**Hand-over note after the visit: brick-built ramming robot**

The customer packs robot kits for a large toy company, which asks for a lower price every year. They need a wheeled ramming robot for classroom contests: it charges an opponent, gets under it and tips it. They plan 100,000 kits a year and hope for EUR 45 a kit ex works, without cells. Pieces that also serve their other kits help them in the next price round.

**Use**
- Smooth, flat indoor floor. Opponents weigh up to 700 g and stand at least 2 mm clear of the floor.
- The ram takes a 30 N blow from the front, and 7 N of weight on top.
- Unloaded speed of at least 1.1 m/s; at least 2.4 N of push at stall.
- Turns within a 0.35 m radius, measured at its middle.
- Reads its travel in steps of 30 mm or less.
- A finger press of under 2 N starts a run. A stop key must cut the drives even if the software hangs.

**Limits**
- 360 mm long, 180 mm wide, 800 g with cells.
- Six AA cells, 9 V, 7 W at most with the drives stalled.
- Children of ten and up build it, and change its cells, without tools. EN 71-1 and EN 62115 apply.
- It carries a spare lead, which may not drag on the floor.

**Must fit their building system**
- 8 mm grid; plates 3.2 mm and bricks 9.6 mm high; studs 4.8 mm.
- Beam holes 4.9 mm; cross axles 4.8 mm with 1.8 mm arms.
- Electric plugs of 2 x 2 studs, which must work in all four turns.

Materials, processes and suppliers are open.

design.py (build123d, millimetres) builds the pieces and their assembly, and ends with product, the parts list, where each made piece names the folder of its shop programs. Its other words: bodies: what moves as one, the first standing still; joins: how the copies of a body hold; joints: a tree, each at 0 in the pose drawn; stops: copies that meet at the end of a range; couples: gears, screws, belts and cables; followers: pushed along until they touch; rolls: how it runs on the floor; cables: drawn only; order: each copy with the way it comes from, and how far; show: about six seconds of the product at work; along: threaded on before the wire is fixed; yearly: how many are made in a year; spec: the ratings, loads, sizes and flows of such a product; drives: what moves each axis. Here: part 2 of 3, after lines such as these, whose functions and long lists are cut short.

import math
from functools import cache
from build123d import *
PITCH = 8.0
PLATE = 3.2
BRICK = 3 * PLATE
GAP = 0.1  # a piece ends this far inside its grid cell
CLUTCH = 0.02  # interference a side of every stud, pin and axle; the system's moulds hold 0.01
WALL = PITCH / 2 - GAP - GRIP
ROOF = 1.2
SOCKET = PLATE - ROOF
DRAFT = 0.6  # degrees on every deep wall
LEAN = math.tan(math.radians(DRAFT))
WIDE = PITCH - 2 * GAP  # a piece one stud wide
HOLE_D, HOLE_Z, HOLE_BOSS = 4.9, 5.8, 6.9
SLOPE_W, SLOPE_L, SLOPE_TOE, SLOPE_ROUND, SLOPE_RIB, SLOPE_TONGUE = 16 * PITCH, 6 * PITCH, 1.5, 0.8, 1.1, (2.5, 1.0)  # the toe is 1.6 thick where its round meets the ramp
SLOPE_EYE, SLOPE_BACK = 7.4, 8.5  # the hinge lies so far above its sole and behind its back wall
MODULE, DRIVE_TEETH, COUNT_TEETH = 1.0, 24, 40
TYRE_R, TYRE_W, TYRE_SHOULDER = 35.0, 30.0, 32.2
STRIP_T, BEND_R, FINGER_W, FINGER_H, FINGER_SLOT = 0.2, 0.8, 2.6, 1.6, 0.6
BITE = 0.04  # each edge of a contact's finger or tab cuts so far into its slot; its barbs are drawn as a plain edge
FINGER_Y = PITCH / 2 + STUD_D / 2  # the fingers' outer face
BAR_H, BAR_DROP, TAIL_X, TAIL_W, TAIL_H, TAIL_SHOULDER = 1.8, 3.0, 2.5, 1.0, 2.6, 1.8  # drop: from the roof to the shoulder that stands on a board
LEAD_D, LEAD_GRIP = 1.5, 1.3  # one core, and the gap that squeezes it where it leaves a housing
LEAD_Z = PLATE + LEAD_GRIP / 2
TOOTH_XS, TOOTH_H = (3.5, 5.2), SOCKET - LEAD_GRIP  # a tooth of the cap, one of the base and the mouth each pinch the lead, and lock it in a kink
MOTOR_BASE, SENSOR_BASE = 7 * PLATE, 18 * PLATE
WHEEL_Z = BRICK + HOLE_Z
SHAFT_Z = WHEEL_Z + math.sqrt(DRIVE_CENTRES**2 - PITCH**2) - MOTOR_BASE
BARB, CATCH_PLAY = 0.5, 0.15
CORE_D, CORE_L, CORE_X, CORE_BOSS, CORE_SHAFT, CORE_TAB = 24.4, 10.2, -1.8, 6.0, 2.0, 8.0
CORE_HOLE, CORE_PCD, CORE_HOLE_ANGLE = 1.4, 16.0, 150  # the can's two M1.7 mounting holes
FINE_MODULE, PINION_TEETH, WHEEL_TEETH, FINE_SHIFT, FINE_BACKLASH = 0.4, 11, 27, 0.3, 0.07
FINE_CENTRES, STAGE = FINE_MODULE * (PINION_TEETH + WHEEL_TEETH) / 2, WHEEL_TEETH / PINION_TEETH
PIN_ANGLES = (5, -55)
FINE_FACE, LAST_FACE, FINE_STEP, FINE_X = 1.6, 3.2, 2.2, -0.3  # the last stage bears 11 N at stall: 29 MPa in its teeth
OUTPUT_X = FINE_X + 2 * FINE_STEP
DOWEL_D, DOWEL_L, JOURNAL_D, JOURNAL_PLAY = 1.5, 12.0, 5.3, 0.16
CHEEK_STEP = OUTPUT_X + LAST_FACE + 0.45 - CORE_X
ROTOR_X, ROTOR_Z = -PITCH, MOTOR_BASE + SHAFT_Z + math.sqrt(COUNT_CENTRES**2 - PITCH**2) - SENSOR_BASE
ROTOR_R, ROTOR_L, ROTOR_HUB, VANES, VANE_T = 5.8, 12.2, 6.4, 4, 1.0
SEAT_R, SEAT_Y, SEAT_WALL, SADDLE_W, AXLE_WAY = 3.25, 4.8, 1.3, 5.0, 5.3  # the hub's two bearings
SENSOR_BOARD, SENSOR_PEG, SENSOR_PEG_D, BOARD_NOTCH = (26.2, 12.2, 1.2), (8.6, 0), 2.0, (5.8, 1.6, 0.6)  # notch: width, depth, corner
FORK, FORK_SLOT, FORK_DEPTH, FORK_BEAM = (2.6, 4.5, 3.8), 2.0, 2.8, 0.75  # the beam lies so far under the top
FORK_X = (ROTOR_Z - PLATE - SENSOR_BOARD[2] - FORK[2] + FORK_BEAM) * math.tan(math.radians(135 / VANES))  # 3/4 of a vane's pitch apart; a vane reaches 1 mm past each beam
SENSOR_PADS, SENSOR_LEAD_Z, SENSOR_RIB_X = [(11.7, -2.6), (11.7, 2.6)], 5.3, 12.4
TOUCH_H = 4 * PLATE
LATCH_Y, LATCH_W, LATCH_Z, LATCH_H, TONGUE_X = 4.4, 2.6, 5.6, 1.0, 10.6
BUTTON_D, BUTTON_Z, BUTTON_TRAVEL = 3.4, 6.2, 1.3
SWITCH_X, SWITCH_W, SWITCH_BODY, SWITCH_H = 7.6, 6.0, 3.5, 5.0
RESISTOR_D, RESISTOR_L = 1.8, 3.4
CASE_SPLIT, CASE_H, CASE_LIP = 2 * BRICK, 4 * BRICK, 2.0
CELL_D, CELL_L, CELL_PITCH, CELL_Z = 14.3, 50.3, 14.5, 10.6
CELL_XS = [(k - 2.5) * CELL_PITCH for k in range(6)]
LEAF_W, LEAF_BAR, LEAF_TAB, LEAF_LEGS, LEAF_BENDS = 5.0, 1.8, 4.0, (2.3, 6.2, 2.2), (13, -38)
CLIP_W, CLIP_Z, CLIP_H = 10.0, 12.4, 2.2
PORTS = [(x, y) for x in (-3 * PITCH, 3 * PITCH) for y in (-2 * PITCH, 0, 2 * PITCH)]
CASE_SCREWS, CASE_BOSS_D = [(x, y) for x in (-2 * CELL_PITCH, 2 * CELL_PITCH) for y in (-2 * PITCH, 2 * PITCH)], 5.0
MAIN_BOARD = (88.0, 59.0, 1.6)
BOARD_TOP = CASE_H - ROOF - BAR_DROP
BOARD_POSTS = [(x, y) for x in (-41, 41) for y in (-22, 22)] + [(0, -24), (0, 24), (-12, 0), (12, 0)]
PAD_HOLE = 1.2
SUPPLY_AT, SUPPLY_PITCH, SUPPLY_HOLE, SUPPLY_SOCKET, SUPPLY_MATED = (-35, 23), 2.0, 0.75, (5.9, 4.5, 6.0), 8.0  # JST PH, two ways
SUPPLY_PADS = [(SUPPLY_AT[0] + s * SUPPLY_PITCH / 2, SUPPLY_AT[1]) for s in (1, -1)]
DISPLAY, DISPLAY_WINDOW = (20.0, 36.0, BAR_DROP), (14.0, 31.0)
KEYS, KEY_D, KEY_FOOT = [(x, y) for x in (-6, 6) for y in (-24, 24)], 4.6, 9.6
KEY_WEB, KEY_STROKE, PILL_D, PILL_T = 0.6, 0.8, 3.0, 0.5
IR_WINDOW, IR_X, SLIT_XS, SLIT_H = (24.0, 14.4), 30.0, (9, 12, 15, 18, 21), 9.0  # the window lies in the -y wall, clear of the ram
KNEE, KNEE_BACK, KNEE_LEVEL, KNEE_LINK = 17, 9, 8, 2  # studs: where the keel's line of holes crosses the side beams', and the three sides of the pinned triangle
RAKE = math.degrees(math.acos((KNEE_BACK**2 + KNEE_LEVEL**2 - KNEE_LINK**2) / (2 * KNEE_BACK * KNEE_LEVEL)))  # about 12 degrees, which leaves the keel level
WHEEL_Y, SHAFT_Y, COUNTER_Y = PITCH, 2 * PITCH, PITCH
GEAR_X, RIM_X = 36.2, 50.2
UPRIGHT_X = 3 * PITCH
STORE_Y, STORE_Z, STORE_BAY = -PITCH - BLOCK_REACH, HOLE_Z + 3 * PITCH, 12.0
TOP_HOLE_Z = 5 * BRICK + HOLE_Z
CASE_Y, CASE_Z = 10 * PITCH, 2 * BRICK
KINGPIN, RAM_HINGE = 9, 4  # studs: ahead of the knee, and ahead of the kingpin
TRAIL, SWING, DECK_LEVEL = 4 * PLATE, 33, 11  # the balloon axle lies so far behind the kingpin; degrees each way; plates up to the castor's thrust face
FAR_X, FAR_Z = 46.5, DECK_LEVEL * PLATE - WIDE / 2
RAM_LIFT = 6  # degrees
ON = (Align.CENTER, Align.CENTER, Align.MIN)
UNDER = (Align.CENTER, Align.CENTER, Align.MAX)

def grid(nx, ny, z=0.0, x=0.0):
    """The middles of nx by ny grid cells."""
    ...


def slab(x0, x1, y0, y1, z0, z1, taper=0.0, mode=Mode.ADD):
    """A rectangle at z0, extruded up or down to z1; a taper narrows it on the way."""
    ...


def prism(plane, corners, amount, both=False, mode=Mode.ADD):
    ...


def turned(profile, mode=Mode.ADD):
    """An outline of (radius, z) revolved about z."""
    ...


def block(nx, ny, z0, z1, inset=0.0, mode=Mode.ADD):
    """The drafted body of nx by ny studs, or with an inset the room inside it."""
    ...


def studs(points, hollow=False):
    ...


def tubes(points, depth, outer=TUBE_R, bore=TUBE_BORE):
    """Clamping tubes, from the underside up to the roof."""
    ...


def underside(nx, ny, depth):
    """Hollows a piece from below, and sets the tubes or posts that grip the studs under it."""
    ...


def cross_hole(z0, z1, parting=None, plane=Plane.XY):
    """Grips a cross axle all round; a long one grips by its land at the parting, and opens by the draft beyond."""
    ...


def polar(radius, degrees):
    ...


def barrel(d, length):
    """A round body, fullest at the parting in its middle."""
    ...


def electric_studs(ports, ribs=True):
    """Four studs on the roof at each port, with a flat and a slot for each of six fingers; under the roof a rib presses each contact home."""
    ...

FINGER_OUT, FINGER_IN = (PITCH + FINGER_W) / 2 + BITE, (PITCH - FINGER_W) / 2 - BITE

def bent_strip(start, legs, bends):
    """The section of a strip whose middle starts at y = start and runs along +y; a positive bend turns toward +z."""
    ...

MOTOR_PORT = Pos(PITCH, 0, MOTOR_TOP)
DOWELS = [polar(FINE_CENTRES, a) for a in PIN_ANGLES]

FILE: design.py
@cache
def make_motor_core():
    """Bought: a flat can motor, its front on z = 0."""
    with BuildPart() as core:
        Cylinder(CORE_D / 2, CORE_L - 2, align=UNDER)
        fillet(core.edges().sort_by(Axis.Z)[-1], 0.9)
        Cylinder(CORE_D / 2 - 0.5, CORE_L, align=UNDER)
        Cylinder(CORE_BOSS / 2, CORE_L + 1.2, align=UNDER)
        Cylinder(CORE_BOSS / 2, 1.2, align=ON)
        with Locations((-CORE_TAB, 0, -CORE_L), (CORE_TAB, 0, -CORE_L)):
            Box(0.4, 2.4, 2.0, align=UNDER)
        Cylinder(CORE_SHAFT / 2 + 0.02, 2 * CORE_L - 2, mode=Mode.SUBTRACT)
        with PolarLocations(CORE_PCD / 2, 2, CORE_HOLE_ANGLE):
            Cylinder(CORE_HOLE / 2, 1.5, align=UNDER, mode=Mode.SUBTRACT)
    return core.part


@cache
def make_motor_spindle():
    """Bought: its knurl under the pinion is drawn plain"""
    with BuildPart() as spindle:
        turned([(0, 1.1 - CORE_L), (CORE_SHAFT / 2, 1.1 - CORE_L), (CORE_SHAFT / 2, 3.3), (CORE_SHAFT / 2 - 0.2, 3.5), (0, 3.5)])
    return spindle.part


@cache
def make_thermistor():
    """Bought: a disc with two legs; the leg along -y is soldered to the motor's tab."""
    with BuildPart() as disc:
        Cylinder(2.5, 1.6)
        fillet(disc.edges().filter_by(GeomType.CIRCLE), 0.5)
        Cylinder(0.25, 9, rotation=(90, 0, 0))
    return disc.part


@cache
def make_dowel():
    with BuildPart() as dowel:
        Cylinder(DOWEL_D / 2, DOWEL_L, align=ON)
        chamfer(dowel.edges().filter_by(GeomType.CIRCLE), 0.15)
    return dowel.part


# ======== Rotation sensor

SENSOR_END, SENSOR_SIDE = 2 * PITCH - GAP - WALL, PITCH - GAP - WALL


def side_ribs(xs, top, bottom):
    for x in xs:
        for side in (-1, 1):
            slab(x - 0.65, x + 0.65, side * (SENSOR_SIDE - 1.2), side * (SENSOR_SIDE + 0.6), top, bottom, DRAFT)


@cache
def make_sensor_shell():
    """An arch on each side wall is the upper half of the rotor's bearing; its legs and two ribs hold the board down on the base."""
    top, foot = 2 * BRICK, PLATE + SENSOR_BOARD[2] + CLUTCH
    with BuildPart(mode=Mode.PRIVATE) as arches:
        for side in (-1, 1):
            slab(ROTOR_X - SEAT_R - SEAT_WALL, ROTOR_X + SEAT_R + SEAT_WALL, side * (SEAT_Y - 0.1), side * (SENSOR_SIDE + 0.6), top - ROOF, foot, DRAFT)
        with BuildSketch(Plane.XZ) as way:
            with Locations((ROTOR_X, ROTOR_Z)):
                Circle(SEAT_R)
                Polygon((SEAT_R, 0), (-SEAT_R, 0), (-SEAT_R - ROTOR_Z * LEAN, -ROTOR_Z), (SEAT_R + ROTOR_Z * LEAN, -ROTOR_Z), align=None)
        extrude(way.sketch, PITCH, both=True, mode=Mode.SUBTRACT)
    with BuildPart() as shell:
        block(4, 2, PLATE, top)
        block(4, 2, PLATE, top - ROOF, WALL, Mode.SUBTRACT)
        side_ribs([SENSOR_RIB_X], top - ROOF, foot)
        add(arches.part)
        with Locations((ROTOR_X, 0, ROTOR_Z)):
            Cylinder(AXLE_WAY / 2, 3 * PITCH, rotation=(90, 0, 0), mode=Mode.SUBTRACT)
        slab(PITCH, 2 * PITCH, -LEAD_D - 0.15, LEAD_D + 0.15, PLATE, SENSOR_LEAD_Z + LEAD_GRIP / 2, mode=Mode.SUBTRACT)
        studs(grid(4, 2, top))
    return shell.part


@cache
def make_sensor_base():
    """Two saddles reach up into the shell's arches, and close the rotor's bearings."""
    lip = SENSOR_LEAD_Z - LEAD_GRIP / 2
    with BuildPart() as base:
        block(4, 2, 0, PLATE)
        underside(4, 2, SOCKET)
        for side in (-1, 1):
            slab(ROTOR_X - SADDLE_W / 2, ROTOR_X + SADDLE_W / 2, side * SEAT_Y, side * (SENSOR_SIDE - 0.06), PLATE, ROTOR_Z - 2.4, DRAFT)
        with Locations((ROTOR_X, 0, ROTOR_Z)):
            Cylinder(SEAT_R, 2 * PITCH, rotation=(90, 0, 0), mode=Mode.SUBTRACT)
        for end in (-1, 1):
            slab(end * (SENSOR_END - 1.1), end * (SENSOR_END - 0.04), 0.04 - SENSOR_SIDE, SENSOR_SIDE - 0.04, PLATE, lip)
        slab(SENSOR_END - 1, 2 * PITCH - GAP, -LEAD_D - 0.1, LEAD_D + 0.1, PLATE, lip)
        with Locations(*[(x, y, PLATE) for x, y in SENSOR_PADS]):
            Cylinder(0.9, ROOF, align=UNDER, mode=Mode.SUBTRACT)  # room for the lead's solder joints
        with Locations((*SENSOR_PEG, PLATE)):
            Cylinder(SENSOR_PEG_D / 2 - 0.05, SENSOR_BOARD[2] + 0.1, align=ON)
    return base.part


@cache
def make_sensor_rotor():
    with BuildPart() as rotor:
        barrel(ROTOR_HUB, ROTOR_L)
        with BuildSketch(Plane.XY) as vanes:
            with PolarLocations(0, VANES):
                Polygon((0, 0), polar(2 * ROTOR_R, -90 / VANES), polar(2 * ROTOR_R, 90 / VANES), align=None)
            Circle(ROTOR_R, mode=Mode.INTERSECT)
            Circle(HOLE_D / 2 + 0.5)
        extrude(vanes.sketch, VANE_T / 2, both=True)
        cross_hole(-PITCH, PITCH)
    return rotor.part


@cache
def make_light_fork():
    with BuildPart() as fork:
        Box(*FORK, align=ON)
        with Locations((0, 0, FORK[2] - FORK_DEPTH)):
            Box(FORK[0], FORK_SLOT, FORK[2], align=ON, mode=Mode.SUBTRACT)
    return fork.part


@cache
def make_sensor_board():
    with BuildPart() as board:
        Box(*SENSOR_BOARD, align=ON)
        with BuildSketch() as notches:
            with Locations(*[(ROTOR_X, side * SENSOR_BOARD[1] / 2) for side in (-1, 1)]):
                RectangleRounded(BOARD_NOTCH[0], 2 * BOARD_NOTCH[1], BOARD_NOTCH[2])
        extrude(notches.sketch, PLATE, mode=Mode.SUBTRACT)
        with Locations(SENSOR_PEG):
            Cylinder(SENSOR_PEG_D / 2, PLATE, mode=Mode.SUBTRACT)
        with Locations(*SENSOR_PADS):
            Cylinder(0.4, PLATE, mode=Mode.SUBTRACT)
    return board.part


# ======== Touch sensor: two latch slots at each end, the button at +x

TOUCH_PORT = Pos(PITCH, 0, TOUCH_H) * Rot(0, 0, -90)
TOUCH_END = PITCH + FINGER_Y  # the end walls' inside, at the roof


@cache
def make_touch_shell():
    with BuildPart() as shell:
        block(4, 2, 0, TOUCH_H)
        end = TOUCH_END + (TOUCH_H - ROOF) * LEAN
        slab(-end, end, -SENSOR_SIDE, SENSOR_SIDE, 0, TOUCH_H - ROOF, DRAFT, Mode.SUBTRACT)
        with Locations((0, -LATCH_Y, LATCH_Z), (0, LATCH_Y, LATCH_Z)):
            Box(5 * PITCH, LATCH_W, LATCH_H, align=ON, mode=Mode.SUBTRACT)
        with Locations((2 * PITCH, 0, BUTTON_Z)):
            Cylinder(BUTTON_D / 2 + 0.1, PITCH, rotation=(0, 90, 0), mode=Mode.SUBTRACT)
        for side in (-1, 1):  # the way in for each contact's third finger
            reach = FINGER_Y + (TOUCH_H - ROOF) * LEAN
            slab(PITCH - side * (FINGER_IN - 0.4), PITCH - side * reach, 0, side * (reach + CLUTCH), 0, TOUCH_H - ROOF, DRAFT, Mode.SUBTRACT)
        side_ribs([-PITCH, PITCH], TOUCH_H - ROOF, PLATE + CLUTCH)  # the floor stops on these
        studs(grid(2, 2, TOUCH_H, -PITCH))
        electric_studs([TOUCH_PORT])
    return shell.part


@cache
def make_touch_floor():
    """Each latch stands on a slit tongue, which shares its bending; a wall backs the switch."""
    end, side, catch, top = TOUCH_END, SENSOR_SIDE - 0.06, LATCH_Z + CATCH_PLAY, LATCH_Z + LATCH_H
    latch = [(end - 1.0, PLATE), (end, PLATE), (end, catch), (end + BARB, catch), (end + BARB, catch + 0.2), (end, top), (end - 0.95, top)]
    inner = LATCH_Y - LATCH_W / 2
    with BuildPart() as floor:
        slab(-end, end, -side, side, SOCKET, PLATE)
        tubes(grid(3, 1), SOCKET)
        for way in (-1, 1):
            for s in (-1, 1):
                prism(Plane.XZ.offset(s * LATCH_Y), [(way * x, z) for x, z in latch], LATCH_W / 2 - 0.1, both=True)
                slab(way * TONGUE_X, way * 2 * PITCH, s * (inner - 0.9), s * inner, SOCKET, PLATE, mode=Mode.SUBTRACT)
            slab(SWITCH_X, TONGUE_X, way * (SWITCH_W / 2 - BITE), way * (SWITCH_W / 2 + ROOF), PLATE, PLATE + 2.5)
        slab(SWITCH_X + SWITCH_BODY - CLUTCH, SWITCH_X + SWITCH_BODY + 1, -1.4, 1.4, PLATE, PLATE + 0.65)
        slab(PITCH - FINGER_Y - 0.5, SWITCH_X + CLUTCH, -1.0, 1.0, PLATE, TOUCH_H - ROOF - BAR_DROP - GAP, DRAFT)
    return floor.part


@cache
def make_touch_button():
    """Its back lies on z = 0, against the switch."""
    flange = TOUCH_END + 0.03 - SWITCH_X - SWITCH_H
    with BuildPart() as button:
        Box(BUTTON_D, BUTTON_D + 1, flange, align=ON)
        Cylinder(BUTTON_D / 2 - 0.02, flange + PLATE, align=ON)
        fillet(button.edges().sort_by(Axis.Z)[-1], 1.0)
    return button.part


@cache
def make_switch_body():
    with BuildPart() as body:
        Box(SWITCH_W, SWITCH_W, SWITCH_BODY, align=ON)
        with Locations((0, 0, SWITCH_BODY - 1.05 - BUTTON_TRAVEL)):
            Cylinder(1.8, SWITCH_BODY, align=ON, mode=Mode.SUBTRACT)
        with GridLocations(4.5, 4.5, 2, 2):
            Box(0.7, 0.3, 2.0, align=UNDER)
    return body.part


@cache
def make_switch_plunger():
    with BuildPart() as plunger:
        turned([(0, SWITCH_BODY - 1.05), (1.75, SWITCH_BODY - 1.05), (1.75, SWITCH_H - 0.15), (1.6, SWITCH_H), (0, SWITCH_H)])
    return plunger.part


@cache
def make_resistor():
    """Bought: axial, size 0204, with its leads cut short."""
    with BuildPart() as resistor:
        Cylinder(RESISTOR_D / 2, RESISTOR_L)
        fillet(resistor.edges().filter_by(GeomType.CIRCLE), 0.4)
        Cylinder(0.25, RESISTOR_L + 6)
    return resistor.part


# ======== Controller

LEAF_RISE = (LEAF_LEGS[1] * math.sin(math.radians(LEAF_BENDS[0])) + (2 * BEND_R + STRIP_T) * (1 - math.cos(math.radians(LEAF_BENDS[0]))) + STRIP_T)
BAY_Y, DECK = CELL_L / 2 + LEAF_RISE - CLUTCH, CASE_SPLIT - ROOF
LINKS = [(x, -1) for x in (-2 * CELL_PITCH, 0, 2 * CELL_PITCH)] + [(x, 1) for x in (-CELL_PITCH, CELL_PITCH)]
TERMINALS = [(CELL_XS[0], 1), (CELL_XS[-1], 1)]
COVER_INSET = (CASE_SPLIT - PLATE) * LEAN
CLIP_Y = 4 * PITCH - GAP - WALL - GAP - (CLIP_Z - PLATE) * LEAN
WINDOW_Y = GAP + COVER_INSET + WALL - 4 * PITCH  # the cover's side wall, inside


def leaf_outline(leaves, length):
    """A cell contact: a bar from y = 0, and one or two leaves, each held by its own tab toward -y."""
    tab, w, a = LEAF_TAB / 2 + BITE, LEAF_W / 2, CELL_PITCH / 2
    if leaves == 1:
        half = [(tab, -PLATE), (tab, 0), (w + 1, 0), (w + 1, LEAF_BAR), (w, LEAF_BAR), (w, length)]
    else:
        half = [(a - tab, 0), (a - tab, -PLATE), (a + tab, -PLATE), (a + tab, 0), (a + w, 0), (a + w, length), (a - w, length), (a - w, LEAF_BAR)]
    return half + [(-x, y) for x, y in half[::-1]]


@cache
def make_cell_contact(leaves):
    with BuildPart() as contact:
        extrude(bent_strip(-PLATE, (PLATE + LEAF_LEGS[0], *LEAF_LEGS[1:]), LEAF_BENDS), 2 * PITCH, both=True)
        prism(Plane.XY, leaf_outline(leaves, 2 * PITCH), PITCH, both=True, mode=Mode.INTERSECT)
    return contact.part


def make_cell_link(): return make_cell_contact(2)
def make_cell_terminal(): return make_cell_contact(1)


def lip(z, inset):
    block(12, 8, z, z + CASE_LIP, inset)
    block(12, 8, z, z + CASE_LIP, inset + ROOF, Mode.SUBTRACT)


@cache
def make_case_base():
    """The lid of the cell bay: a clip on each long side snaps into a window of the body, and is pressed in there to open it."""
    root, catch, top = 4 * PITCH - GAP - WALL - GAP, CLIP_Z + CATCH_PLAY, CLIP_Z + CLIP_H - GAP
    with BuildPart() as base:
        block(12, 8, 0, PLATE)
        underside(12, 8, SOCKET)
        lip(PLATE, WALL - CLUTCH)
        for side in (-1, 1):
            outline = [(root - 1.4, PLATE), (root, PLATE), (CLIP_Y, catch), (CLIP_Y + BARB + GAP, catch), (CLIP_Y + BARB + GAP, catch + 0.6), (CLIP_Y - GAP, top), (root - 1.25, top)]
            with BuildPart(mode=Mode.PRIVATE) as clip:
                prism(Plane.YZ, [(side * y, z) for y, z in outline], CLIP_W, both=True)
                slab(-CLIP_W / 2, CLIP_W / 2, -5 * PITCH, 5 * PITCH, PLATE, top, DRAFT, Mode.INTERSECT)
            add(clip.part)
    return base.part


@cache
def make_case_body():
    """The cell bay opens downward; posts on its deck carry the board, and two ribs trap the infrared window."""
    post = BOARD_TOP - MAIN_BOARD[2] - CASE_SPLIT
    with BuildPart() as body:
        block(12, 8, PLATE, CASE_SPLIT)
        block(12, 8, PLATE, DECK, WALL, Mode.SUBTRACT)
        lip(CASE_SPLIT, COVER_INSET + WALL + 0.05)
        for side in (-1, 1):
            slab(-3 * CELL_PITCH, 3 * CELL_PITCH, side * BAY_Y, side * (BAY_Y + WALL), DECK, CELL_Z - 3, DRAFT)
        for k in range(-3, 4):
            slab(k * CELL_PITCH - 0.6, k * CELL_PITCH + 0.6, -10, 10, DECK, CELL_Z + 2.9, DRAFT)
        for x, side in [(x, side) for x in CELL_XS for side in (-1, 1)]:
            face = BAY_Y - STRIP_T + CLUTCH  # the tab bears on this, its leaf on the wall below
            slab(x - LEAF_TAB / 2, x + LEAF_TAB / 2, side * face, side * (face + 0.8), DECK, CASE_SPLIT, mode=Mode.SUBTRACT)
        for side in (-1, 1):
            slab(-CLIP_W / 2 - 0.2, CLIP_W / 2 + 0.2, side * CLIP_Y, side * 5 * PITCH, CLIP_Z, CLIP_Z + CLIP_H, mode=Mode.SUBTRACT)
            slab(IR_X + side * IR_WINDOW[0] / 2, IR_X + side * (IR_WINDOW[0] / 2 + 1.3), WINDOW_Y + ROOF + GAP, WINDOW_Y + ROOF + 3, CASE_SPLIT, CASE_SPLIT + 10, DRAFT)
        with Locations(*[(x, y, CASE_SPLIT) for x, y in BOARD_POSTS]):
            Cone(1.4, 1.4 - post * LEAN, post, align=ON)
        with Locations(*[(x, y, CASE_SPLIT) for x, y in CASE_SCREWS]):
            Cylinder(1.2, 2 * ROOF, mode=Mode.SUBTRACT)
    return body.part


def sound_slits(mode):
    return [slab(x - 0.7, x + 0.7, 3.5 * PITCH, 5 * PITCH, CASE_SPLIT, CASE_SPLIT + SLIT_H, DRAFT, mode) for x in SLIT_XS]


def window_notch(mode):
    return slab(IR_X - IR_WINDOW[0] / 2, IR_X + IR_WINDOW[0] / 2, -5 * PITCH, -3.5 * PITCH, CASE_SPLIT, CASE_SPLIT + IR_WINDOW[1], DRAFT, mode)


@cache
def make_case_cover():
    roof, boss = CASE_H - ROOF, CASE_H - ROOF - CASE_SPLIT
    with BuildPart() as cover:
        block(12, 8, CASE_SPLIT, CASE_H, COVER_INSET)
        block(12, 8, CASE_SPLIT, roof, COVER_INSET + WALL, Mode.SUBTRACT)
        with Locations(*[(x, y, CASE_SPLIT) for x, y in CASE_SCREWS]):
            Cone(CASE_BOSS_D / 2 - boss * LEAN, CASE_BOSS_D / 2, boss, align=ON)
            Cone(0.92, 0.92 - boss * LEAN, boss - WALL, align=ON, mode=Mode.SUBTRACT)
        with Locations((0, 0, roof)):
            Box(DISPLAY[0] + 2.2, DISPLAY[1] + 2.2, 1.2, align=UNDER)
            Box(DISPLAY[0] + 0.2, DISPLAY[1] + 0.2, 1.2, align=UNDER, mode=Mode.SUBTRACT)
            Box(*DISPLAY_WINDOW, ROOF, align=ON, mode=Mode.SUBTRACT)
            with Locations(*KEYS):
                Cylinder(KEY_D / 2 + 0.15, ROOF, align=ON, mode=Mode.SUBTRACT)
        window_notch(Mode.SUBTRACT)
        sound_slits(Mode.SUBTRACT)
        studs([(x, y, z) for x, y, z in grid(12, 8, CASE_H) if abs(x) > 4 * PITCH or (abs(x) > 2 * PITCH and abs(y) > 3 * PITCH)])
        electric_studs([Pos(x, y, CASE_H) for x, y in PORTS])
    return cover.part


@cache
def make_ir_window():
    a, top = IR_WINDOW[0] / 2 - CLUTCH, IR_WINDOW[0] / 2 - CLUTCH - IR_WINDOW[1] * LEAN
    with BuildPart() as window:
        prism(Plane.XY, [(-a, 0), (a, 0), (top, IR_WINDOW[1]), (-top, IR_WINDOW[1])], WALL - 0.1)
        slab(-a - 1.5, a + 1.5, CASE_LIP + GAP, IR_WINDOW[1] - WALL, -ROOF, 0)
        slab(WALL - a, a - WALL, CASE_LIP + GAP + WALL, IR_WINDOW[1], -ROOF, 0, mode=Mode.SUBTRACT)
    return window.part


@cache
def make_key():
    """A rubber key on a thin web, about 2 N, moulded over its pill."""
    r, foot, web, top, pill = KEY_D / 2, KEY_FOOT / 2, BAR_DROP - 0.2, BAR_DROP + ROOF + 1.2, PILL_D / 2
    seat = [(0, KEY_STROKE + PILL_T), (pill, KEY_STROKE + PILL_T), (pill, KEY_STROKE + 0.2), (pill + 0.6, KEY_STROKE + 0.2), (pill + 0.7, web - KEY_WEB)]
    under = [*seat, (foot - 1.0, web - KEY_WEB), (foot - 0.9, 0), (foot, 0)]
    with BuildPart() as key:
        turned([*under, (foot - 0.1, BAR_DROP), (foot - 0.9, BAR_DROP), (foot - 1.0, web), (r, web), (r - 0.1, top - 0.5), (r - 0.6, top), (0, top)])
    return key.part


@cache
def make_pill():
    """Bought: it bridges the two gold pads under its key."""
    with BuildPart() as pill:
        with Locations((0, 0, KEY_STROKE)):
            Cylinder(PILL_D / 2, PILL_T, align=ON)
    return pill.part


@cache
def make_supply_socket():
    """Bought: it hangs under z = 0, and a slot in one wall keys the plug."""
    length, width, height = SUPPLY_SOCKET
    with BuildPart() as socket:
        Box(*SUPPLY_SOCKET, align=UNDER)
        slab(0.5 - length / 2, length / 2 - 0.5, 0.5 - width / 2, width / 2 - 0.5, -height, -1.5, mode=Mode.SUBTRACT)
        slab(-0.6, 0.6, 0, width, -height, -1.5, mode=Mode.SUBTRACT)
        with GridLocations(SUPPLY_PITCH, 0, 2, 1):
            Box(0.5, 0.5, 3.0, align=ON)
    return socket.part


@cache
def make_supply_plug():
    """Bought: drawn as it sits in the socket; both supply leads are crimped into it."""
    length, width, height = SUPPLY_SOCKET
    a, b = length / 2 - 0.5 + CLUTCH, width / 2 - 0.5 + CLUTCH
    with BuildPart() as plug:
        slab(-a, a, -b, b, -height, -1.5)
        slab(-0.5, 0.5, 0, width / 2, -height, -2.0)
        slab(-length / 2, length / 2, -width / 2, width / 2, -SUPPLY_MATED, -height)
        with GridLocations(SUPPLY_PITCH, 0, 2, 1), Locations((0, 0, -SUPPLY_MATED)):
            Cylinder(0.65, 3.0, align=ON, mode=Mode.SUBTRACT)
    return plug.part


@cache
def make_display():
    """Bought: its two elastomer strips are drawn as squeezed between roof and board."""
    with BuildPart() as display:
        with Locations((0, 0, DISPLAY[2])):
            Box(DISPLAY[0], DISPLAY[1], 2.0, align=UNDER)
        with GridLocations(DISPLAY[0] - 2, 0, 2, 1):
            Box(2, DISPLAY[1], 1.0, align=ON)
    return display.part


PORT_PADS = [(x + side * TAIL_X, y + side * (FINGER_Y - STRIP_T / 2)) for x, y in PORTS for side in (-1, 1)]


@cache
def make_main_board():
    with BuildPart() as board:
        Box(*MAIN_BOARD, align=ON)
        with Locations(*CASE_SCREWS):
            Cylinder(CASE_BOSS_D / 2 + 0.1, PITCH, mode=Mode.SUBTRACT)
        with Locations(*PORT_PADS):
            Cylinder(PAD_HOLE / 2, PITCH, mode=Mode.SUBTRACT)
        with Locations(*SUPPLY_PADS):
            Cylinder(SUPPLY_HOLE / 2, PITCH, mode=Mode.SUBTRACT)
    return board.part


@cache
def make_cell():
    """IEC LR6 (AA), plus toward +z."""
    with BuildPart() as cell:
        Cylinder(CELL_D / 2, CELL_L - 1.2, align=ON)
        chamfer(cell.edges().filter_by(GeomType.CIRCLE), 0.4)
        Cylinder(2.55, CELL_L, align=ON)
    return cell.part


@cache
def make_screw():
    with BuildPart() as screw:
        turned([(0, -9.5), (0.2, -9.5), (1.1, -7.7), (1.1, 0), (2.1, 0), (2.1, 1.05), (1.4, 1.8), (0, 1.8)])
        with Locations((0, 0, 1.8)):
            Box(2.2, 0.5, 2, mode=Mode.SUBTRACT)
            Box(0.5, 2.2, 2, mode=Mode.SUBTRACT)
    return screw.part


# ======== The pieces


def moulded(folder, colour, material="ABS"):
    return {"folder": folder, "material": material, "finish": colour if " " in colour else f"{colour} plastic"}


BLACK, WHITE, GREY, DARK, RED, BLUE, YELLOW, PURPLE, TAN = "#16171b", "#f4f2ee", "#c9ced0", "#6f7275", "#c9301c", "#2a8fe6", "#f7cf28", "#7c1f6e", "#8a7552"
ACETAL, CORE_NAME, SWITCH_NAME = "acetal (POM)", "flat brushed DC motor 300, 24.4 x 10.2, knurled 2 mm shaft, 9 V, 5200 rpm, 0.36 A and 5 mN m stalled", "long-travel momentary push switch 6 x 6 x 5, 1.3 mm, 1.6 N, rear solder pins, 12 V 50 mA"
LEAF = {"material": "stainless spring steel 301", "finish": "nickel", "flexible": True}
PIECES = {
    **{f"Black beam {n}": moulded(f"beam_{n}", BLACK) for n in (2, 8, 16)},
    "White beam 4": moulded("beam_4", WHITE),
    "White brick 1x4": moulded("brick_1x4", WHITE),
    "Grey brick 2x2": moulded("brick_2x2", GREY),
    "Grey plate 1x4": moulded("plate_1x4", GREY),
    "White plate 2x2": moulded("plate_2x2", WHITE),
    "Red plate 2x4": moulded("plate_2x4", RED),
    "Blue plate 2x4": moulded("plate_2x4", BLUE),
    "White plate 2x6": moulded("plate_2x6", WHITE),
    "Grey plate 2x6": moulded("plate_2x6", GREY),
    "Ram slope": moulded("slope", YELLOW),
    "Purple round plate": moulded("round_plate", PURPLE),
    "Grey round plate": moulded("round_plate", GREY),
    "Yellow dome": moulded("dome", YELLOW),
    **{f"Upright {n}": moulded(f"upright_{n}", BLACK) for n in (3, 7, 11)},
    "Black pin": moulded("pin", BLACK, ACETAL),
    "Tan pin": moulded("pin", TAN, ACETAL),
    "Axle pin": moulded("axle_pin", GREY, ACETAL),
    "Stop axle": moulded("stop_axle", BLACK, ACETAL),
    "Wheel axle": moulded("axle_3", BLACK, ACETAL),
    "Grey axle": moulded("axle_3", GREY, ACETAL),
    "Sensor axle": moulded("axle_4", BLACK, ACETAL),
    "Pivot axle": moulded("axle_4", BLACK, ACETAL),
    "Store axle": moulded("axle_8", BLACK, ACETAL),
    "Bush": moulded("bush", GREY),
    "Blue sleeve": moulded("sleeve", BLUE),
    "Axle joiner": moulded("joiner", BLACK),
    "Store block": moulded("store_block", WHITE),
    "Pulley": moulded("pulley", YELLOW),
    "Gear 24": moulded("gear_24", GREY, "PA6"),
    "Gear 40": moulded("gear_40", GREY, "PA6"),
    "Rim": moulded("rim", "#c4c8cf paint"),
    "Wide tyre": moulded("wide_tyre", "black rubber", "TPE"),
    "Balloon hub": moulded("balloon_hub", WHITE),
    "Balloon tyre": moulded("balloon_tyre", "black rubber", "TPE"),
    "Connector base": moulded("connector_base", BLACK),
    "Connector cap": {**moulded("connector_cap", BLACK), "set": True},
    "Connector blade": {"folder": "blade", "material": "phosphor bronze", "finish": "nickel", "flexible": True},
    "Stud contact": {"folder": "stud_contact", "material": "brass C260", "finish": "nickel"},
    "Motor tub": moulded("motor_tub", GREY),
    "Motor lid": moulded("motor_lid", GREY),
    "Rear cheek": moulded("rear_cheek", BLACK, ACETAL),
    "Front cheek": moulded("front_cheek", BLACK, ACETAL),
    "Motor pinion": moulded("motor_pinion", WHITE, "PA6"),
    "First cluster gear": moulded("first_cluster", WHITE, ACETAL),
    "Second cluster gear": moulded("second_cluster", WHITE, ACETAL),
    "Output shaft": moulded("output_shaft", BLACK, "PA6"),
    "Motor core": {"bought": CORE_NAME, "material": "steel", "finish": "zinc steel", "grams": 20},
    "Motor spindle": {"bought": CORE_NAME, "material": "steel", "finish": "steel", "grams": 0.3},
    "Thermistor": {"bought": "PTC disc thermistor 5 mm, 16 V, holds 0.15 A, trips at 0.3 A", "material": "ceramic", "finish": "#d9a521 plastic", "grams": 0.2},
    "Dowel": {"bought": "ISO2338 1.5x12"},
    "Sensor shell": moulded("sensor_shell", BLUE),
    "Sensor base": moulded("sensor_base", DARK),
    "Sensor rotor": moulded("sensor_rotor", BLACK, ACETAL),
    "Sensor board": {"folder": "sensor_board", "material": "FR4", "finish": "green plastic"},
    "Light fork": {"bought": "slotted infrared interrupter, surface mount, 4.5 x 2.6 x 3.8, gap 2, slot 2.8 deep, 5 mA", "material": "pc", "finish": "black plastic", "grams": 0.05},
    "Touch shell": moulded("touch_shell", GREY),
    "Touch floor": moulded("touch_floor", DARK),
    "Touch button": moulded("touch_button", YELLOW),
    "Switch body": {"bought": SWITCH_NAME, "material": "pa6", "finish": "black plastic", "grams": 0.25},
    "Switch plunger": {"bought": SWITCH_NAME, "material": "pom", "finish": "grey plastic", "grams": 0.03},
    "Touch resistor": {"bought": "axial metal film resistor 0204, 470 ohm, 0.4 W", "material": "ceramic", "finish": "#5f9fd0 plastic", "grams": 0.1},
    "Controller base": moulded("case_base", DARK),
    "Controller body": moulded("case_body", DARK),
    "Controller cover": moulded("case_cover", YELLOW),
    "Infrared window": moulded("ir_window", "#2a0d12", "PC"),
    "Power key": moulded("key", f"{RED} rubber", "silicone"),
    "Run key": moulded("key", "#2c8a3e rubber", "silicone"),
    "Select key": moulded("key", f"{DARK} rubber", "silicone"),
    "Key pill": {"bought": "conductive carbon-silicone keypad pill 3 x 0.5, under 100 ohm", "material": "silicone", "finish": "black rubber", "grams": 0.005},
    "Display": {"bought": "segment LCD glass 36 x 20 with elastomer strips, 5 V", "material": "glass", "finish": "#9aa58f plastic", "grams": 4},
    "Main board": {"folder": "main_board", "material": "FR4", "finish": "green plastic"},
    "Supply socket": {"bought": "JST B2B-PH-K header, 2 ways, 2 A", "material": "pa6", "finish": "white plastic", "grams": 0.15},
    "Supply plug": {"bought": "JST PHR-2 keyed plug with crimp contacts, 2 A", "material": "pa6", "finish": "white plastic", "grams": 0.1},
    "Cell link": {"folder": "cell_link", **LEAF},
    "Cell terminal": {"folder": "cell_terminal", **LEAF},
    "Cell": {"bought": "CELL AA", "grams": 23},
    "Case screw": {"bought": "TAPPING 2.2x9.5"},
}

# ======== Building steps: where each copy goes, what holds it, and which way it goes in

CHASSIS = Pos(0, 0, TYRE_R) * Rot(-RAKE, 0, 0) * Pos(0, -WHEEL_Y, -WHEEL_Z)
KEEL = Pos(0, KNEE * PITCH, WHEEL_Z) * Rot(RAKE, 0, 0) * Pos(0, KINGPIN * PITCH, -HOLE_Z)
CASTOR = KEEL * Pos(0, -TRAIL - HOLE_Z - PLATE, FAR_Z) * Rot(-90, 0, 0)  # built with its studs forward, so that its cross beams' holes stand upright
PLACES, JOINS, ORDER, STACKED = {name: [] for name in PIECES}, [], [], []
BODIES, JOINTS, COUPLES, DRIVES, CABLES = {"frame": []}, [], [], [], []
UP, DOWN, RIGHT, LEFT, BACK, FRONT = (0, 0, 1), (0, 0, -1), (1, 0, 0), (-1, 0, 0), (0, 1, 0), (0, -1, 0)
HERE, HALF_TURN, LENGTHWISE = Location(), Rot(0, 0, 180), Rot(0, 0, 90)
SIDES = {"left": -1, "right": 1}
CORE_Y = LEAD_D / 2 + 0.01
IN_PLUG = [(0, FINGER_Y + 0.3, 0), (0.35, 4.3, 0), (1.6, 2.35, 0), (TOOTH_XS[0], 1.15, 0), (TOOTH_XS[1], CORE_Y, TOOTH_H), (6.9, CORE_Y, 0), (PITCH + 0.3, CORE_Y, 0)]  # a core, from the blade's notch to the mouth


def point(place, *xyz):
    return [round(v, 4) for v in (CHASSIS * place * Pos(*xyz)).position]


def heading(place, way):
    return [round(b - a, 4) for a, b in zip(point(place, 0, 0, 0), point(place, *Vector(way).normalized()))]


def along_x(x, y, z, spin=0.0, side=1):
    """A piece's z laid along +x or -x, and its x turned by spin from +y toward +z."""
    return Location(Plane((x, y, z), x_dir=(0, *polar(1, spin)), z_dir=(side, 0, 0)))


def along_y(x, y, z, spin=0.0):
    return Pos(x, y, z) * Rot(-90, 0, 0) * Rot(0, 0, spin)


def step(steps, names, way=None, travel=12, frame=HERE):
    steps.append({"put": list(names), **({"from": heading(frame, way), "travel": travel} if way else {})})


def put(piece, place, way=None, travel=12, on=(), how="press", body="frame", steps=ORDER, frame=HERE):
    """One copy at `place` within `frame`; it comes from `way`, and is joined to the copies it goes `on`."""
    PLACES[piece].append(CHASSIS * frame * place)
    name = f"{piece}-{len(PLACES[piece])}"
    BODIES.setdefault(body, []).append(name)
    JOINS.extend([name, other, how] for other in on)
    if steps is not None:
        step(steps, [name], way, travel, frame)
    return name


def group(name, steps, way, travel, into=ORDER, frame=HERE):
    into.append({"group": name, "steps": steps})
    step(into, [f"@{name}"], way, travel, frame)


def clutch(name, x, y, size, low, high, frame=HERE):
    """Joins a copy to each one in its frame whose studs enter it or that its studs enter; low and high are counted in plates."""
    for other, u, v, (a, b), bottom, top, grid_of in STACKED:
        if grid_of is frame and ((top and low == top) or (high and high == bottom)) and abs(x - u) < (size[0] + a) * PITCH / 2 and abs(y - v) < (size[1] + b) * PITCH / 2:
            JOINS.append([name, other, "press"])
    STACKED.append((name, x, y, size, low, high, frame))


def stack(piece, x, y, level, size, plates, way=UP, travel=12, frame=HERE, **more):
    """A studded piece: its middle at x, y and its size in studs, its underside `level` plates up."""
    name = put(piece, Pos(x * PITCH, y * PITCH, level * PLATE) * (LENGTHWISE if size[1] > size[0] else HERE), way, travel, frame=frame, **more)
    clutch(name, x * PITCH, y * PITCH, size, level, level + plates, frame)
    return name


def pin(x, y, z, into, side, frame=HERE):
    """A friction pin along x, pushed into a beam from that side; x and y in studs."""
    return put("Black pin", along_x(x * PITCH, y * PITCH, z), (side, 0, 0), 12, [into], "snap", frame=frame)


def hinge(name, at, frame=HERE, on="frame", axis=RIGHT, **more):
    JOINTS.append({"name": name, "type": "hinge", "on": on, "moves": name, "at": point(frame, *at), "axis": list(axis), **more})

def meshed(spin, teeth, toward, other):
    """The spin of a gear of `other` teeth that meshes with this one, and lies `toward` so many degrees from it."""
    return toward + 180 - 180 / other - (spin - toward) * teeth / other


def couple(follows, drive, ratio, *between):
    COUPLES.append({"follows": follows, "drive": drive, "ratio": ratio, "between": list(between)})


def contacts(port, shell, steps, travel=12):
    """The two stud contacts of a port, pushed up through the roof."""
    return [put("Stud contact", turn * Pos(0, FINGER_Y - STRIP_T / 2, 0) * Rot(90, 0, 0), DOWN, travel, [shell], steps=steps, frame=port) for turn in (HALF_TURN, HERE)]


def connector(name, place, on=(), way=UP):
    """A plug, pressed on a port; with no port only its lead carries it."""
    steps = []  # each lead is made up beforehand, with its cores in the blades of both plugs; here a plug is closed just before it goes on
    inside = dict(body="frame" if on else name, steps=steps, frame=place)
    base = put("Connector base", HERE, on=on, **inside)
    for turn in (HERE, HALF_TURN):
        put("Connector blade", turn * Pos(0, FINGER_Y - STRIP_T, 0) * Rot(-90, 0, 0), UP, 10, **inside)
    put("Connector cap", HERE, UP, 10, [base], "stake", **inside)
    group(name, steps, way, 12, frame=place)
    if not on:
        JOINTS.append({"name": name, "type": "ball", "on": "frame", "moves": name, "at": point(place, PITCH, 0, LEAD_Z), "axis": heading(place, RIGHT), "slack": True})
    return place


def wire(d, finish, points, frame=HERE, ends=("frame", "frame")):
    """A smooth run through the points; ends: the bodies that carry what lies inside its two plugs."""
    points = [Vector(p) for p in points]
    chords = [(b - a).normalized() for a, b in zip(points, points[1:])]
    ways = [chords[0], *(a + b for a, b in zip(chords, chords[1:])), chords[-1]]
    body = lambda k: ends[0] if k < len(IN_PLUG) else ends[1] if k >= len(points) - len(IN_PLUG) else "frame"
    CABLES.append({"d": d, "finish": finish, "through": [[body(k), point(frame, *p), heading(frame, w)] for k, (p, w) in enumerate(zip(points, ways))]})


def build_motor(side, place):
    """Three spur stages of 27 : 11 between two cheeks, in a shell of two halves"""
    on_axis = lambda x, spin=0.0, at=(0, 0): along_x(x, at[0], SHAFT_Z + at[1], spin)
    between = math.degrees(math.atan2(DOWELS[0][1] - DOWELS[1][1], DOWELS[0][0] - DOWELS[1][0]))
    second = meshed(0, WHEEL_TEETH, PIN_ANGLES[1], PINION_TEETH)
    first = meshed(second, WHEEL_TEETH, between, PINION_TEETH)
    armature = meshed(first, WHEEL_TEETH, PIN_ANGLES[0] + 180, PINION_TEETH)
    train, top, steps = [], [], []
    inside = dict(steps=train, frame=place)
    rear = put("Rear cheek", on_axis(CORE_X), **inside)
    core = put("Motor core", on_axis(CORE_X), on=[rear], steps=None, frame=place)
    spindle = put("Motor spindle", on_axis(CORE_X), body=f"{side} armature", steps=None, frame=place)
    step(train, [core, spindle], LEFT, 8, place)
    put("Thermistor", Pos(CORE_X - CORE_L - 1.1, CORE_TAB + 0.43, SHAFT_Z + 4.0) * Rot(0, 90, 0) * LENGTHWISE, UP, 8, [core], "solder", **inside)
    pinion = put("Motor pinion", on_axis(FINE_X - 0.1, armature), RIGHT, 12, [spindle], body=f"{side} armature", **inside)
    dowels = [put("Dowel", on_axis(CORE_X + 0.1, 0, at), RIGHT, 12, [rear], **inside) for at in DOWELS]
    clusters = [put(f"{('First', 'Second')[k]} cluster gear", on_axis(FINE_X + k * FINE_STEP, spin, DOWELS[k]), RIGHT, 12, body=f"{side} cluster {k + 1}", **inside) for k, spin in enumerate((first, second))]
    shaft = put("Output shaft", on_axis(OUTPUT_X), RIGHT, 12, body=f"{side} shaft", **inside)
    front = put("Front cheek", on_axis(CORE_X + CHEEK_STEP), RIGHT, 24, dowels, **inside)
    tub = put("Motor tub", HERE, on=[front], steps=steps, frame=place)
    group(f"{side} gear train", train, LEFT, 42, steps, place)
    lid = put("Motor lid", HERE, on=[tub], how="snap", steps=top, frame=place)
    contacts(place * MOTOR_PORT, lid, top)
    group(f"{side} motor lid", top, UP, 32, steps, place)
    group(f"{side} motor", steps, UP, 14)
    for name, at in ((f"{side} armature", (0, 0)), (f"{side} cluster 1", DOWELS[0]), (f"{side} cluster 2", DOWELS[1]), (f"{side} shaft", (0, 0))):
        hinge(name, (FINE_X + FINE_STEP, at[0], SHAFT_Z + at[1]), place)
    couple(f"{side} cluster 2", f"{side} shaft", -STAGE, clusters[1], shaft)
    couple(f"{side} cluster 1", f"{side} cluster 2", -STAGE, *clusters)
    couple(f"{side} armature", f"{side} cluster 1", -STAGE, pinion, clusters[0])
    # At the wheel, after 14.8 : 1 and four meshes of 90%: 0.048 N m stalled, 0.02 N m at the thermistor's 0.15 A, and 350 rpm free
    DRIVES.append({"joint": f"{side} wheel", "by": [core, spindle], "rated": 0.02, "peak": 0.048, "speed": 2100})
    tab = CORE_X - CORE_L - 1.1
    for y, colour, start in ((1, "red", [(tab, CORE_TAB + 0.43, SHAFT_Z + 8.5), (tab + 0.5, 9.4, 25.8), (-10, 11, 25.8)]), (-1, "black", [(tab, -CORE_TAB - 0.2, SHAFT_Z), (tab, -10.6, 17.6), (tab, -11.6, 21.5), (-10.5, -11.4, 24.2)])):
        tail = PITCH + y * TAIL_X
        wire(0.6, f"{colour} plastic", [*start, (-6, 11.2 * y, 23.8), (-1, 11 * y, 22.8), (tail - 3.1, 10.6 * y, 22.7), (tail - 0.4, 9 * y, 21.9), (tail, FINGER_Y * y, 20.9)], place)
    return tub, lid, shaft


# Keel: it lies level and low, so that a blow on the ram runs straight along it, and through pins in shear into the side beams
keel = {"left": stack("Black beam 16", -0.5, RAM_HINGE - 7, 0, (1, 16), 3, None, frame=KEEL)}
pins = [pin(0, y, HOLE_Z, keel["left"], 1, KEEL) for y in (-KINGPIN, -3)]
keel["right"] = stack("Black beam 16", 0.5, RAM_HINGE - 7, 0, (1, 16), 3, RIGHT, frame=KEEL)
JOINS += [[name, keel["right"], "snap"] for name in pins]

# Castor: both balloon wheels turn freely on it, and it trails behind an upright kingpin that is held at both ends
foot = stack("Grey round plate", 0, 0, 3, (2, 2), 1, frame=KEEL)
kingpin = put("Pivot axle", Pos(0, 0, BRICK + 2 * PITCH), UP, 12, [foot], frame=KEEL)
steps, far_axle = [], {}
castor = dict(body="castor", frame=CASTOR)
stack("Grey plate 2x6", 0, -1, 0, (6, 2), 1, None, steps=steps, **castor)
for side, s in SIDES.items():
    pair, out, wheel = [], (s, 0, 0), f"{side} balloon"
    stack("White beam 4", 1.5 * s, 0, 1, (1, 4), 3, None, steps=pair, **castor)
    far_axle[side] = put("Stop axle", along_x(s * (PITCH + GAP), -TRAIL, FAR_Z, 0, s), (-s, 0, 0), 42, body=wheel, steps=pair, frame=KEEL)
    stack("White beam 4", 2.5 * s, 0, 1, (1, 4), 3, out, 34, steps=pair, **castor)
    put("Bush", along_x(s * (3.25 * PITCH + GAP), -TRAIL, FAR_Z), out, 26, [far_axle[side]], body=wheel, steps=pair, frame=KEEL)
    group(f"{side} castor beams", pair, UP, 12, steps, CASTOR)
stack("Grey plate 2x6", 0, 1, 4, (6, 2), 1, steps=steps, **castor)
yoke = [stack("White beam 4", 0, y, 5, (4, 1), 3, steps=steps, **castor) for y in (0.5, 1.5)]
group("castor", steps, UP, 28, frame=KEEL)
hinge("castor", (0, 0, FAR_Z - PITCH), KEEL, axis=UP, range=[-SWING, SWING])
for side, s in SIDES.items():
    hinge(f"{side} balloon", (s * 2 * PITCH, -TRAIL, FAR_Z), KEEL, "castor")
put("Bush", Pos(0, 0, DECK_LEVEL * PLATE - WIDE / 4), UP, 12, [kingpin], frame=KEEL)  # the nose rests on the castor by this
for level in (DECK_LEVEL, DECK_LEVEL + 1):
    stack("Grey round plate", 0, 0, level, (2, 2), 1, frame=KEEL, on=[kingpin])

# Prow: it carries the kingpin's top and meets what rides up the ram; four pinned uprights lock it to the keel, and stop the castor
for level in (3, 6, 9):
    stack("Grey brick 2x2", 0, 3, level, (2, 2), 3, frame=KEEL)
stack("White plate 2x2", 0, 3, 12, (2, 2), 1, frame=KEEL)
for level in (13, 14):
    stack("Grey plate 2x6", 0, 2, level, (2, 6), 1, frame=KEEL)
STOPS = []
for side, s in SIDES.items():
    top = stack("White beam 4", 0.5 * s, 2, 15, (1, 4), 3, frame=KEEL)
    uprights = [put("Upright 7", along_x(1.5 * s * PITCH, y * PITCH, HOLE_Z + 3 * PITCH, 90), (s, 0, 0), 12, [pin(s, y, HOLE_Z, keel[side], s, KEEL), pin(s, y, TOP_HOLE_Z, top, s, KEEL)], "snap", frame=KEEL) for y in (2, 3)]
    STOPS.append({"joint": "castor", "at": s * SWING, "between": [yoke[0], uprights[0]]})

# Wedge ram: it hangs on the keel by a hinge, so its toe lies on the floor, which takes most of the load on it.
toe = Vector(SLOPE_BACK + SLOPE_L - SLOPE_ROUND, SLOPE_EYE - SLOPE_ROUND)  # the middle of its round, which rests on the floor
droop = math.degrees(math.asin((point(KEEL, 0, 0, HOLE_Z)[2] - SLOPE_ROUND) / toe.length) - math.atan2(toe.Y, toe.X))
RAM = KEEL * Pos(0, RAM_HINGE * PITCH, HOLE_Z) * Rot(-droop, 0, 0)
ram = put("Ram slope", Pos(0, 0, -SLOPE_EYE), BACK, 14, body="ram", frame=RAM)
put("Pivot axle", along_x(0, 0, 0), RIGHT, 34, [ram], body="ram", frame=RAM)
hinge("ram", (0, 0, 0), RAM, range=[0, RAM_LIFT], holds_by="load")
STOPS.append({"joint": "ram", "at": RAM_LIFT, "between": [ram, keel["left"]]})

# Each side's two beams with the half-axle and its gear, pinned to the keel by a triangle of studless beams
DOWN_TO_WHEEL = math.degrees(math.atan2(WHEEL_Z - MOTOR_BASE - SHAFT_Z, WHEEL_Y - SHAFT_Y))
UP_TO_COUNTER = math.degrees(math.atan2(SENSOR_BASE + ROTOR_Z - MOTOR_BASE - SHAFT_Z, COUNTER_Y - SHAFT_Y))
IN_MESH, TOOTH = meshed(0, DRIVE_TEETH, DOWN_TO_WHEEL, DRIVE_TEETH), 360 / DRIVE_TEETH
WHEEL_SPIN = {side: IN_MESH + TOOTH * round((spoke - IN_MESH) / TOOTH) for side, spoke in (("left", -18), ("right", 36))}
half_axle, wheel_gear = {}, {}
for side, s in SIDES.items():
    steps, out, wheel = [], (s, 0, 0), f"{side} wheel"
    splice = put("Upright 11", along_x(1.5 * s * PITCH, -(KINGPIN + 4) * PITCH, HOLE_Z), out, 12, [pin(s, y - KINGPIN, HOLE_Z, keel[side], s, KEEL) for y in (-1, 1)], "snap", frame=KEEL)
    strut = put("Upright 7", along_x(2.5 * s * PITCH, (KNEE - 3) * PITCH, WHEEL_Z), out, 12, [pin(2 * s, KNEE, WHEEL_Z, splice, s)], "snap")
    high, low = Vector(2.5 * s * PITCH, (KNEE - KNEE_BACK) * PITCH, WHEEL_Z), (KEEL * Pos(2.5 * s * PITCH, -(KINGPIN + KNEE_LEVEL) * PITCH, HOLE_Z)).position
    link = put("Upright 3", Location(Plane((high + low) / 2, x_dir=high - low, z_dir=RIGHT)), out, 12, [pin(2 * s, -KINGPIN - KNEE_LEVEL, HOLE_Z, splice, s, KEEL)], "snap")
    pins = [pin(3 * s, y, WHEEL_Z, into, s) for y, into in ((KNEE - KNEE_BACK, link), (KNEE - 6, strut), (KNEE - 2, strut))]
    stack("White beam 4", 2.5 * s, 2, 3, (1, 4), 3, None, steps=steps)
    half_axle[side] = put("Stop axle", along_x(s * (2 * PITCH + GAP), WHEEL_Y, WHEEL_Z, WHEEL_SPIN[side], s), (-s, 0, 0), 42, body=wheel, steps=steps)
    beam = stack("Black beam 16", 3.5 * s, 8, 3, (1, 16), 3, out, 34, steps=steps, on=pins, how="snap")
    wheel_gear[side] = put("Gear 24", along_x(s * GEAR_X, WHEEL_Y, WHEEL_Z, WHEEL_SPIN[side]), out, 26, [half_axle[side]], body=wheel, steps=steps)
    group(f"{side} beams", steps, out, 12)
    hinge(wheel, (s * 3 * PITCH, WHEEL_Y, WHEEL_Z))
    # Side rail, which carries the outrigger
    stack("Black beam 8", 4.5 * s, 10, 3, (1, 8), 3, out, on=[pin(4 * s, y, WHEEL_Z, beam, s) for y in (7, 12)], how="snap")
    # Outrigger
    stack("Grey plate 2x6", 5 * s, 11, 2, (6, 2), 1, DOWN)
    stack("Grey brick 2x2", 7 * s, 11, 3, (2, 2), 3)
    stack("White plate 2x2", 7 * s, 11, 6, (2, 2), 1)
    rounds = [stack("Purple round plate", 7 * s, 11, level, (2, 2), 1) for level in (7, 8)]
    stack("Yellow dome", 6.5 * s, 11.5, 9, (1, 1), 1)
    if side == "left":
        put("Grey axle", Pos(7 * s * PITCH, 11 * PITCH, 7 * PLATE + 1.5 * PITCH), UP, 14, rounds)

# Near cross beams
steps = []
cross_beams = [stack("Black beam 8", 0, 0.5, 0, (8, 1), 3, None, steps=steps)]
pins = [put("Tan pin", along_y(x, PITCH, HOLE_Z, 90), BACK, 12, cross_beams, "snap", steps=steps) for x in (-PITCH, PITCH)]
stack("Black beam 8", 0, 1.5, 0, (8, 1), 3, BACK, steps=steps, on=pins, how="snap")
group("cross beams", steps, DOWN, 12)
stack("White brick 1x4", 0, 0.5, 3, (4, 1), 3)
stack("Grey plate 1x4", 0, 0.5, 6, (4, 1), 1)

# Motors, their connectors and gears, and the uprights that lock the stack
motor_plug, motor_gear = {}, {}
for side, s in SIDES.items():
    stack("Red plate 2x4", 3 * s, 2, 6, (2, 4), 1)
    place = Pos(2 * s * PITCH, SHAFT_Y, MOTOR_BASE) * (HERE if s > 0 else HALF_TURN)
    tub, lid, shaft = build_motor(side, place)
    clutch(tub, 2 * s * PITCH, SHAFT_Y, (4, 4), 7, None)
    STACKED += [(lid, 3 * s * PITCH, SHAFT_Y, (2, 4), None, 15, HERE), (lid, s * PITCH, SHAFT_Y, (2, 4), None, 17, HERE)]
    motor_plug[side] = connector(f"{side} motor connector", place * MOTOR_PORT * HALF_TURN, [lid])
    motor_gear[side] = put("Gear 24", along_x(s * GEAR_X, SHAFT_Y, MOTOR_BASE + SHAFT_Z), (s, 0, 0), 12, [shaft], body=f"{side} shaft")
    couple(f"{side} shaft", f"{side} wheel", -1, motor_gear[side], wheel_gear[side])
    top = stack("Black beam 2", 3 * s, 0.5, 15, (2, 1), 3)
    pins = [put("Black pin", along_y(s * UPRIGHT_X, 0, z, 90), FRONT, 12, [beam], "snap") for z, beam in ((HOLE_Z, cross_beams[0]), (TOP_HOLE_Z, top))]
    upright = put("Upright 7", along_y(s * UPRIGHT_X, -PITCH / 2, STORE_Z, 90), FRONT, 12, pins, "snap")
    put("Axle pin", along_y(s * UPRIGHT_X, -PITCH, STORE_Z), FRONT, 12, [upright], "snap")

# Rotation sensor, geared 24 : 40 to the right motor
stack("Black beam 2", 3, 3.5, 15, (2, 1), 3)
SENSOR, steps, lower = Pos(3 * PITCH, COUNTER_Y - ROTOR_X, SENSOR_BASE) * LENGTHWISE, [], []
on_counter = lambda x: along_x(x, COUNTER_Y, SENSOR_BASE + ROTOR_Z, meshed(0, DRIVE_TEETH, UP_TO_COUNTER, COUNT_TEETH))
shell = put("Sensor shell", SENSOR, steps=steps)
rotor = put("Sensor rotor", on_counter(3 * PITCH), DOWN, 18, body="counter", steps=steps)
base = put("Sensor base", SENSOR, on=[shell], how="weld", steps=lower)  # ultrasonic; the ridge that melts into the seam is not drawn
board = put("Sensor board", SENSOR * Pos(0, 0, PLATE), UP, 6, steps=lower)
for x in (ROTOR_X - FORK_X, ROTOR_X + FORK_X):
    put("Light fork", SENSOR * Pos(x, 0, PLATE + SENSOR_BOARD[2]), UP, 6, [board], "solder", steps=lower)
group("sensor base", lower, DOWN, 10, steps)
group("rotation sensor", steps, UP, 14)
clutch(base, 3 * PITCH, 2 * PITCH, (2, 4), 18, None)
axle = put("Sensor axle", on_counter(3 * PITCH + 0.2), RIGHT, 28, [rotor], body="counter")
for x in (1.75 * PITCH, 1.25 * PITCH + GAP):
    put("Bush", on_counter(x), LEFT, 10, [axle], body="counter")
couple("counter", "right shaft", -DRIVE_TEETH / COUNT_TEETH, put("Gear 40", on_counter(GEAR_X), RIGHT, 12, [axle], body="counter"), motor_gear["right"])
hinge("counter", (3 * PITCH, COUNTER_Y, SENSOR_BASE + ROTOR_Z))

# Touch sensor, on two plates that tie the motors together
stack("White plate 2x6", 0, 0, 17, (2, 6), 1)
stack("Blue plate 2x4", 0, -1, 18, (2, 4), 1)
TOUCH, steps, lower = Pos(0, -PITCH, 19 * PLATE) * LENGTHWISE, [], []
touch_shell = put("Touch shell", TOUCH, steps=steps)
contacts(TOUCH * TOUCH_PORT, touch_shell, steps, 16)
button = put("Touch button", along_x(SWITCH_X + SWITCH_H, 0, BUTTON_Z), body="button", steps=None, frame=TOUCH)
steps.append({"put": [button], "path": [[5 * v for v in heading(TOUCH, LEFT)], [12 * v for v in heading(TOUCH, DOWN)]]})
floor = put("Touch floor", TOUCH, on=[touch_shell], how="snap", steps=lower)
switch = put("Switch body", along_x(SWITCH_X, 0, BUTTON_Z, 90), on=[floor], steps=None, frame=TOUCH)
plunger = put("Switch plunger", along_x(SWITCH_X, 0, BUTTON_Z), body="plunger", steps=None, frame=TOUCH)
step(lower, [switch, plunger], UP, 8)
put("Touch resistor", along_x(2.0, -2.63, 4.2), UP, 8, [switch], "solder", steps=lower, frame=TOUCH)  # in series: 18 mA on a motor output, 15 mA on a fed input
group("touch floor", lower, DOWN, 12, steps)
group("touch sensor", steps, UP, 12)
clutch(touch_shell, 0, -PITCH, (2, 4), 19, None)
touch_plug = connector("touch connector", TOUCH * TOUCH_PORT, [touch_shell])
for name in ("button", "plunger"):
    JOINTS.append({"name": name, "type": "slide", "on": "frame", "moves": name, "at": point(TOUCH, SWITCH_X + SWITCH_H, 0, BUTTON_Z), "axis": heading(TOUCH, LEFT), "range": [0, BUTTON_TRAVEL]})
FOLLOWERS = [{"joint": "plunger", "between": [plunger, button], "toward": -1}]  # the switch's own spring returns both
# Both wires are soldered with the floor lying beside the shell, and fold into the empty end as it closes
wire(0.5, "red plastic", [(-2.5, -2.63, 4.2), (-7, -2.8, 4.2), (-11, -2.2, 4.4), (-12.8, 0.4, 4.8), (-11, 3, 5.4), (-6, 3.4, 6.4), (-1.5, 2.8, 7.2), (1.5, TAIL_X, 7.3)], TOUCH)
wire(0.5, "black plastic", [(5.8, -2.3, 8.45), (2, -1.6, 9.1), (-3, 0, 9.4), (-8, 0.8, 9.4), (-10.8, -1.6, 9.2), (-8, -4.2, 8.8), (0, -4.4, 8.3), (8, -4.5, 8.1), (12, -4.2, 7.8), (14.1, -TAIL_X, 7.6)], TOUCH)

# Controller with six cells
CASE, steps, bay = Pos(0, CASE_Y, CASE_Z) * LENGTHWISE, [], []
cover = put("Controller cover", CASE, steps=steps)
port_contacts = [name for x, y in PORTS for name in contacts(CASE * Pos(x, y, CASE_H), cover, steps, 26)]
for piece, (x, y) in zip(("Power key", "Select key", "Run key", "Select key"), KEYS):
    key, place = [], CASE * Pos(x, y, BOARD_TOP)
    name = put(piece, place, UP, 6, [put("Key pill", place, steps=key)], "overmould", steps=key)
    group(name.lower(), key, DOWN, 24, steps)
put("Display", CASE * Pos(0, 0, BOARD_TOP), DOWN, 22, steps=steps)
board = put("Main board", CASE * Pos(0, 0, BOARD_TOP - MAIN_BOARD[2]), DOWN, 18, port_contacts, "solder", steps=steps)
put("Infrared window", Pos(IR_X, WINDOW_Y, CASE_SPLIT) * Rot(90 - DRAFT, 0, 0), DOWN, 18, steps=steps, frame=CASE)
place = CASE * Pos(*SUPPLY_AT, BOARD_TOP - MAIN_BOARD[2])
put("Supply plug", place, DOWN, 16, [put("Supply socket", place, DOWN, 18, [board], "solder", steps=steps)], steps=steps)
case_body = put("Controller body", CASE, steps=bay)
for piece, places in (("Cell link", LINKS), ("Cell terminal", TERMINALS)):
    for x, s in places:
        put(piece, CASE * Location(Plane((x, s * BAY_Y, DECK), x_dir=(-s, 0, 0), z_dir=(0, -s, 0))), DOWN, 20, [case_body], steps=bay)
group("cell bay", bay, DOWN, 18, steps)
for x, y in CASE_SCREWS:
    put("Case screw", CASE * Pos(x, y, DECK) * Rot(180, 0, 0), DOWN, 26, steps=steps)
for k, x in enumerate(CELL_XS):
    put("Cell", CASE * Pos(x, 0, CELL_Z) * Rot(90 if k % 2 else -90, 0, 0) * Pos(0, 0, -CELL_L / 2), DOWN, 18, steps=steps)
case_base = put("Controller base", CASE, DOWN, 14, [case_body], "snap", steps=steps)
group("controller", steps, UP, 60)  # it stands on 24 studs, and lifts off them for new cells
clutch(case_base, 0, CASE_Y, (8, 12), 6, None)
STACKED.append((cover, 0, CASE_Y, (8, 12), None, 18, HERE))
# The sensors' plugs are turned to the sides, so that their leads pass neither keys nor display
case_plug = {name: connector(f"{name} plug", CASE * Pos(*PORTS[k], CASE_H) * Rot(0, 0, turn), [cover]) for name, k, turn in (("right", 0, 180), ("left", 1, 180), ("counter", 3, -90), ("touch", 5, 90))}
# The supply leads, about 80 and 105 mm, are soldered to the open body and plugged in with the halves side by side
tab, mouth = BAY_Y - STRIP_T, BOARD_TOP - MAIN_BOARD[2] - SUPPLY_MATED
into_plug = lambda x, y, dx, dy: [(x + 4 * dx, y + 4 * dy, mouth - 3.9), (x + dx, y + dy, mouth - 2.6), (x, y, mouth + 0.4), (x, y, mouth + 2.8)]
wire(1.0, "red plastic", [(CELL_XS[0], tab, 20.4), (-32, 26, 20.6), (-22, 24.8, 21.5), (-10, 23, 22), (-4, 17, 22), (-10, 11, 22), (-18, 15, 21.5), (-24, 22, 20.8), *into_plug(*SUPPLY_PADS[0], 1, 0)], CASE)
wire(1.0, "black plastic", [(CELL_XS[-1], tab, 20.4), (35.5, 22, 20.6), (35, 14, 20.6), (28, 8, 20.6), (10, 6, 20.6), (-10, 6, 20.6), (-28, 7, 20.6), (-35, 12, 20.6), *into_plug(*SUPPLY_PADS[1], 0, -1)], CASE)

# The white beam and the blue sleeve that stand behind the touch sensor
for level in (18, 19):
    stack("Grey plate 1x4", 0, 15.5, level, (4, 1), 1)
head, steps = stack("White beam 4", 0, 15.5, 20, (4, 1), 3), []
peg = put("Black pin", along_y(-PITCH, 15 * PITCH, 20 * PLATE + HOLE_Z), on=[head], how="snap", steps=steps)
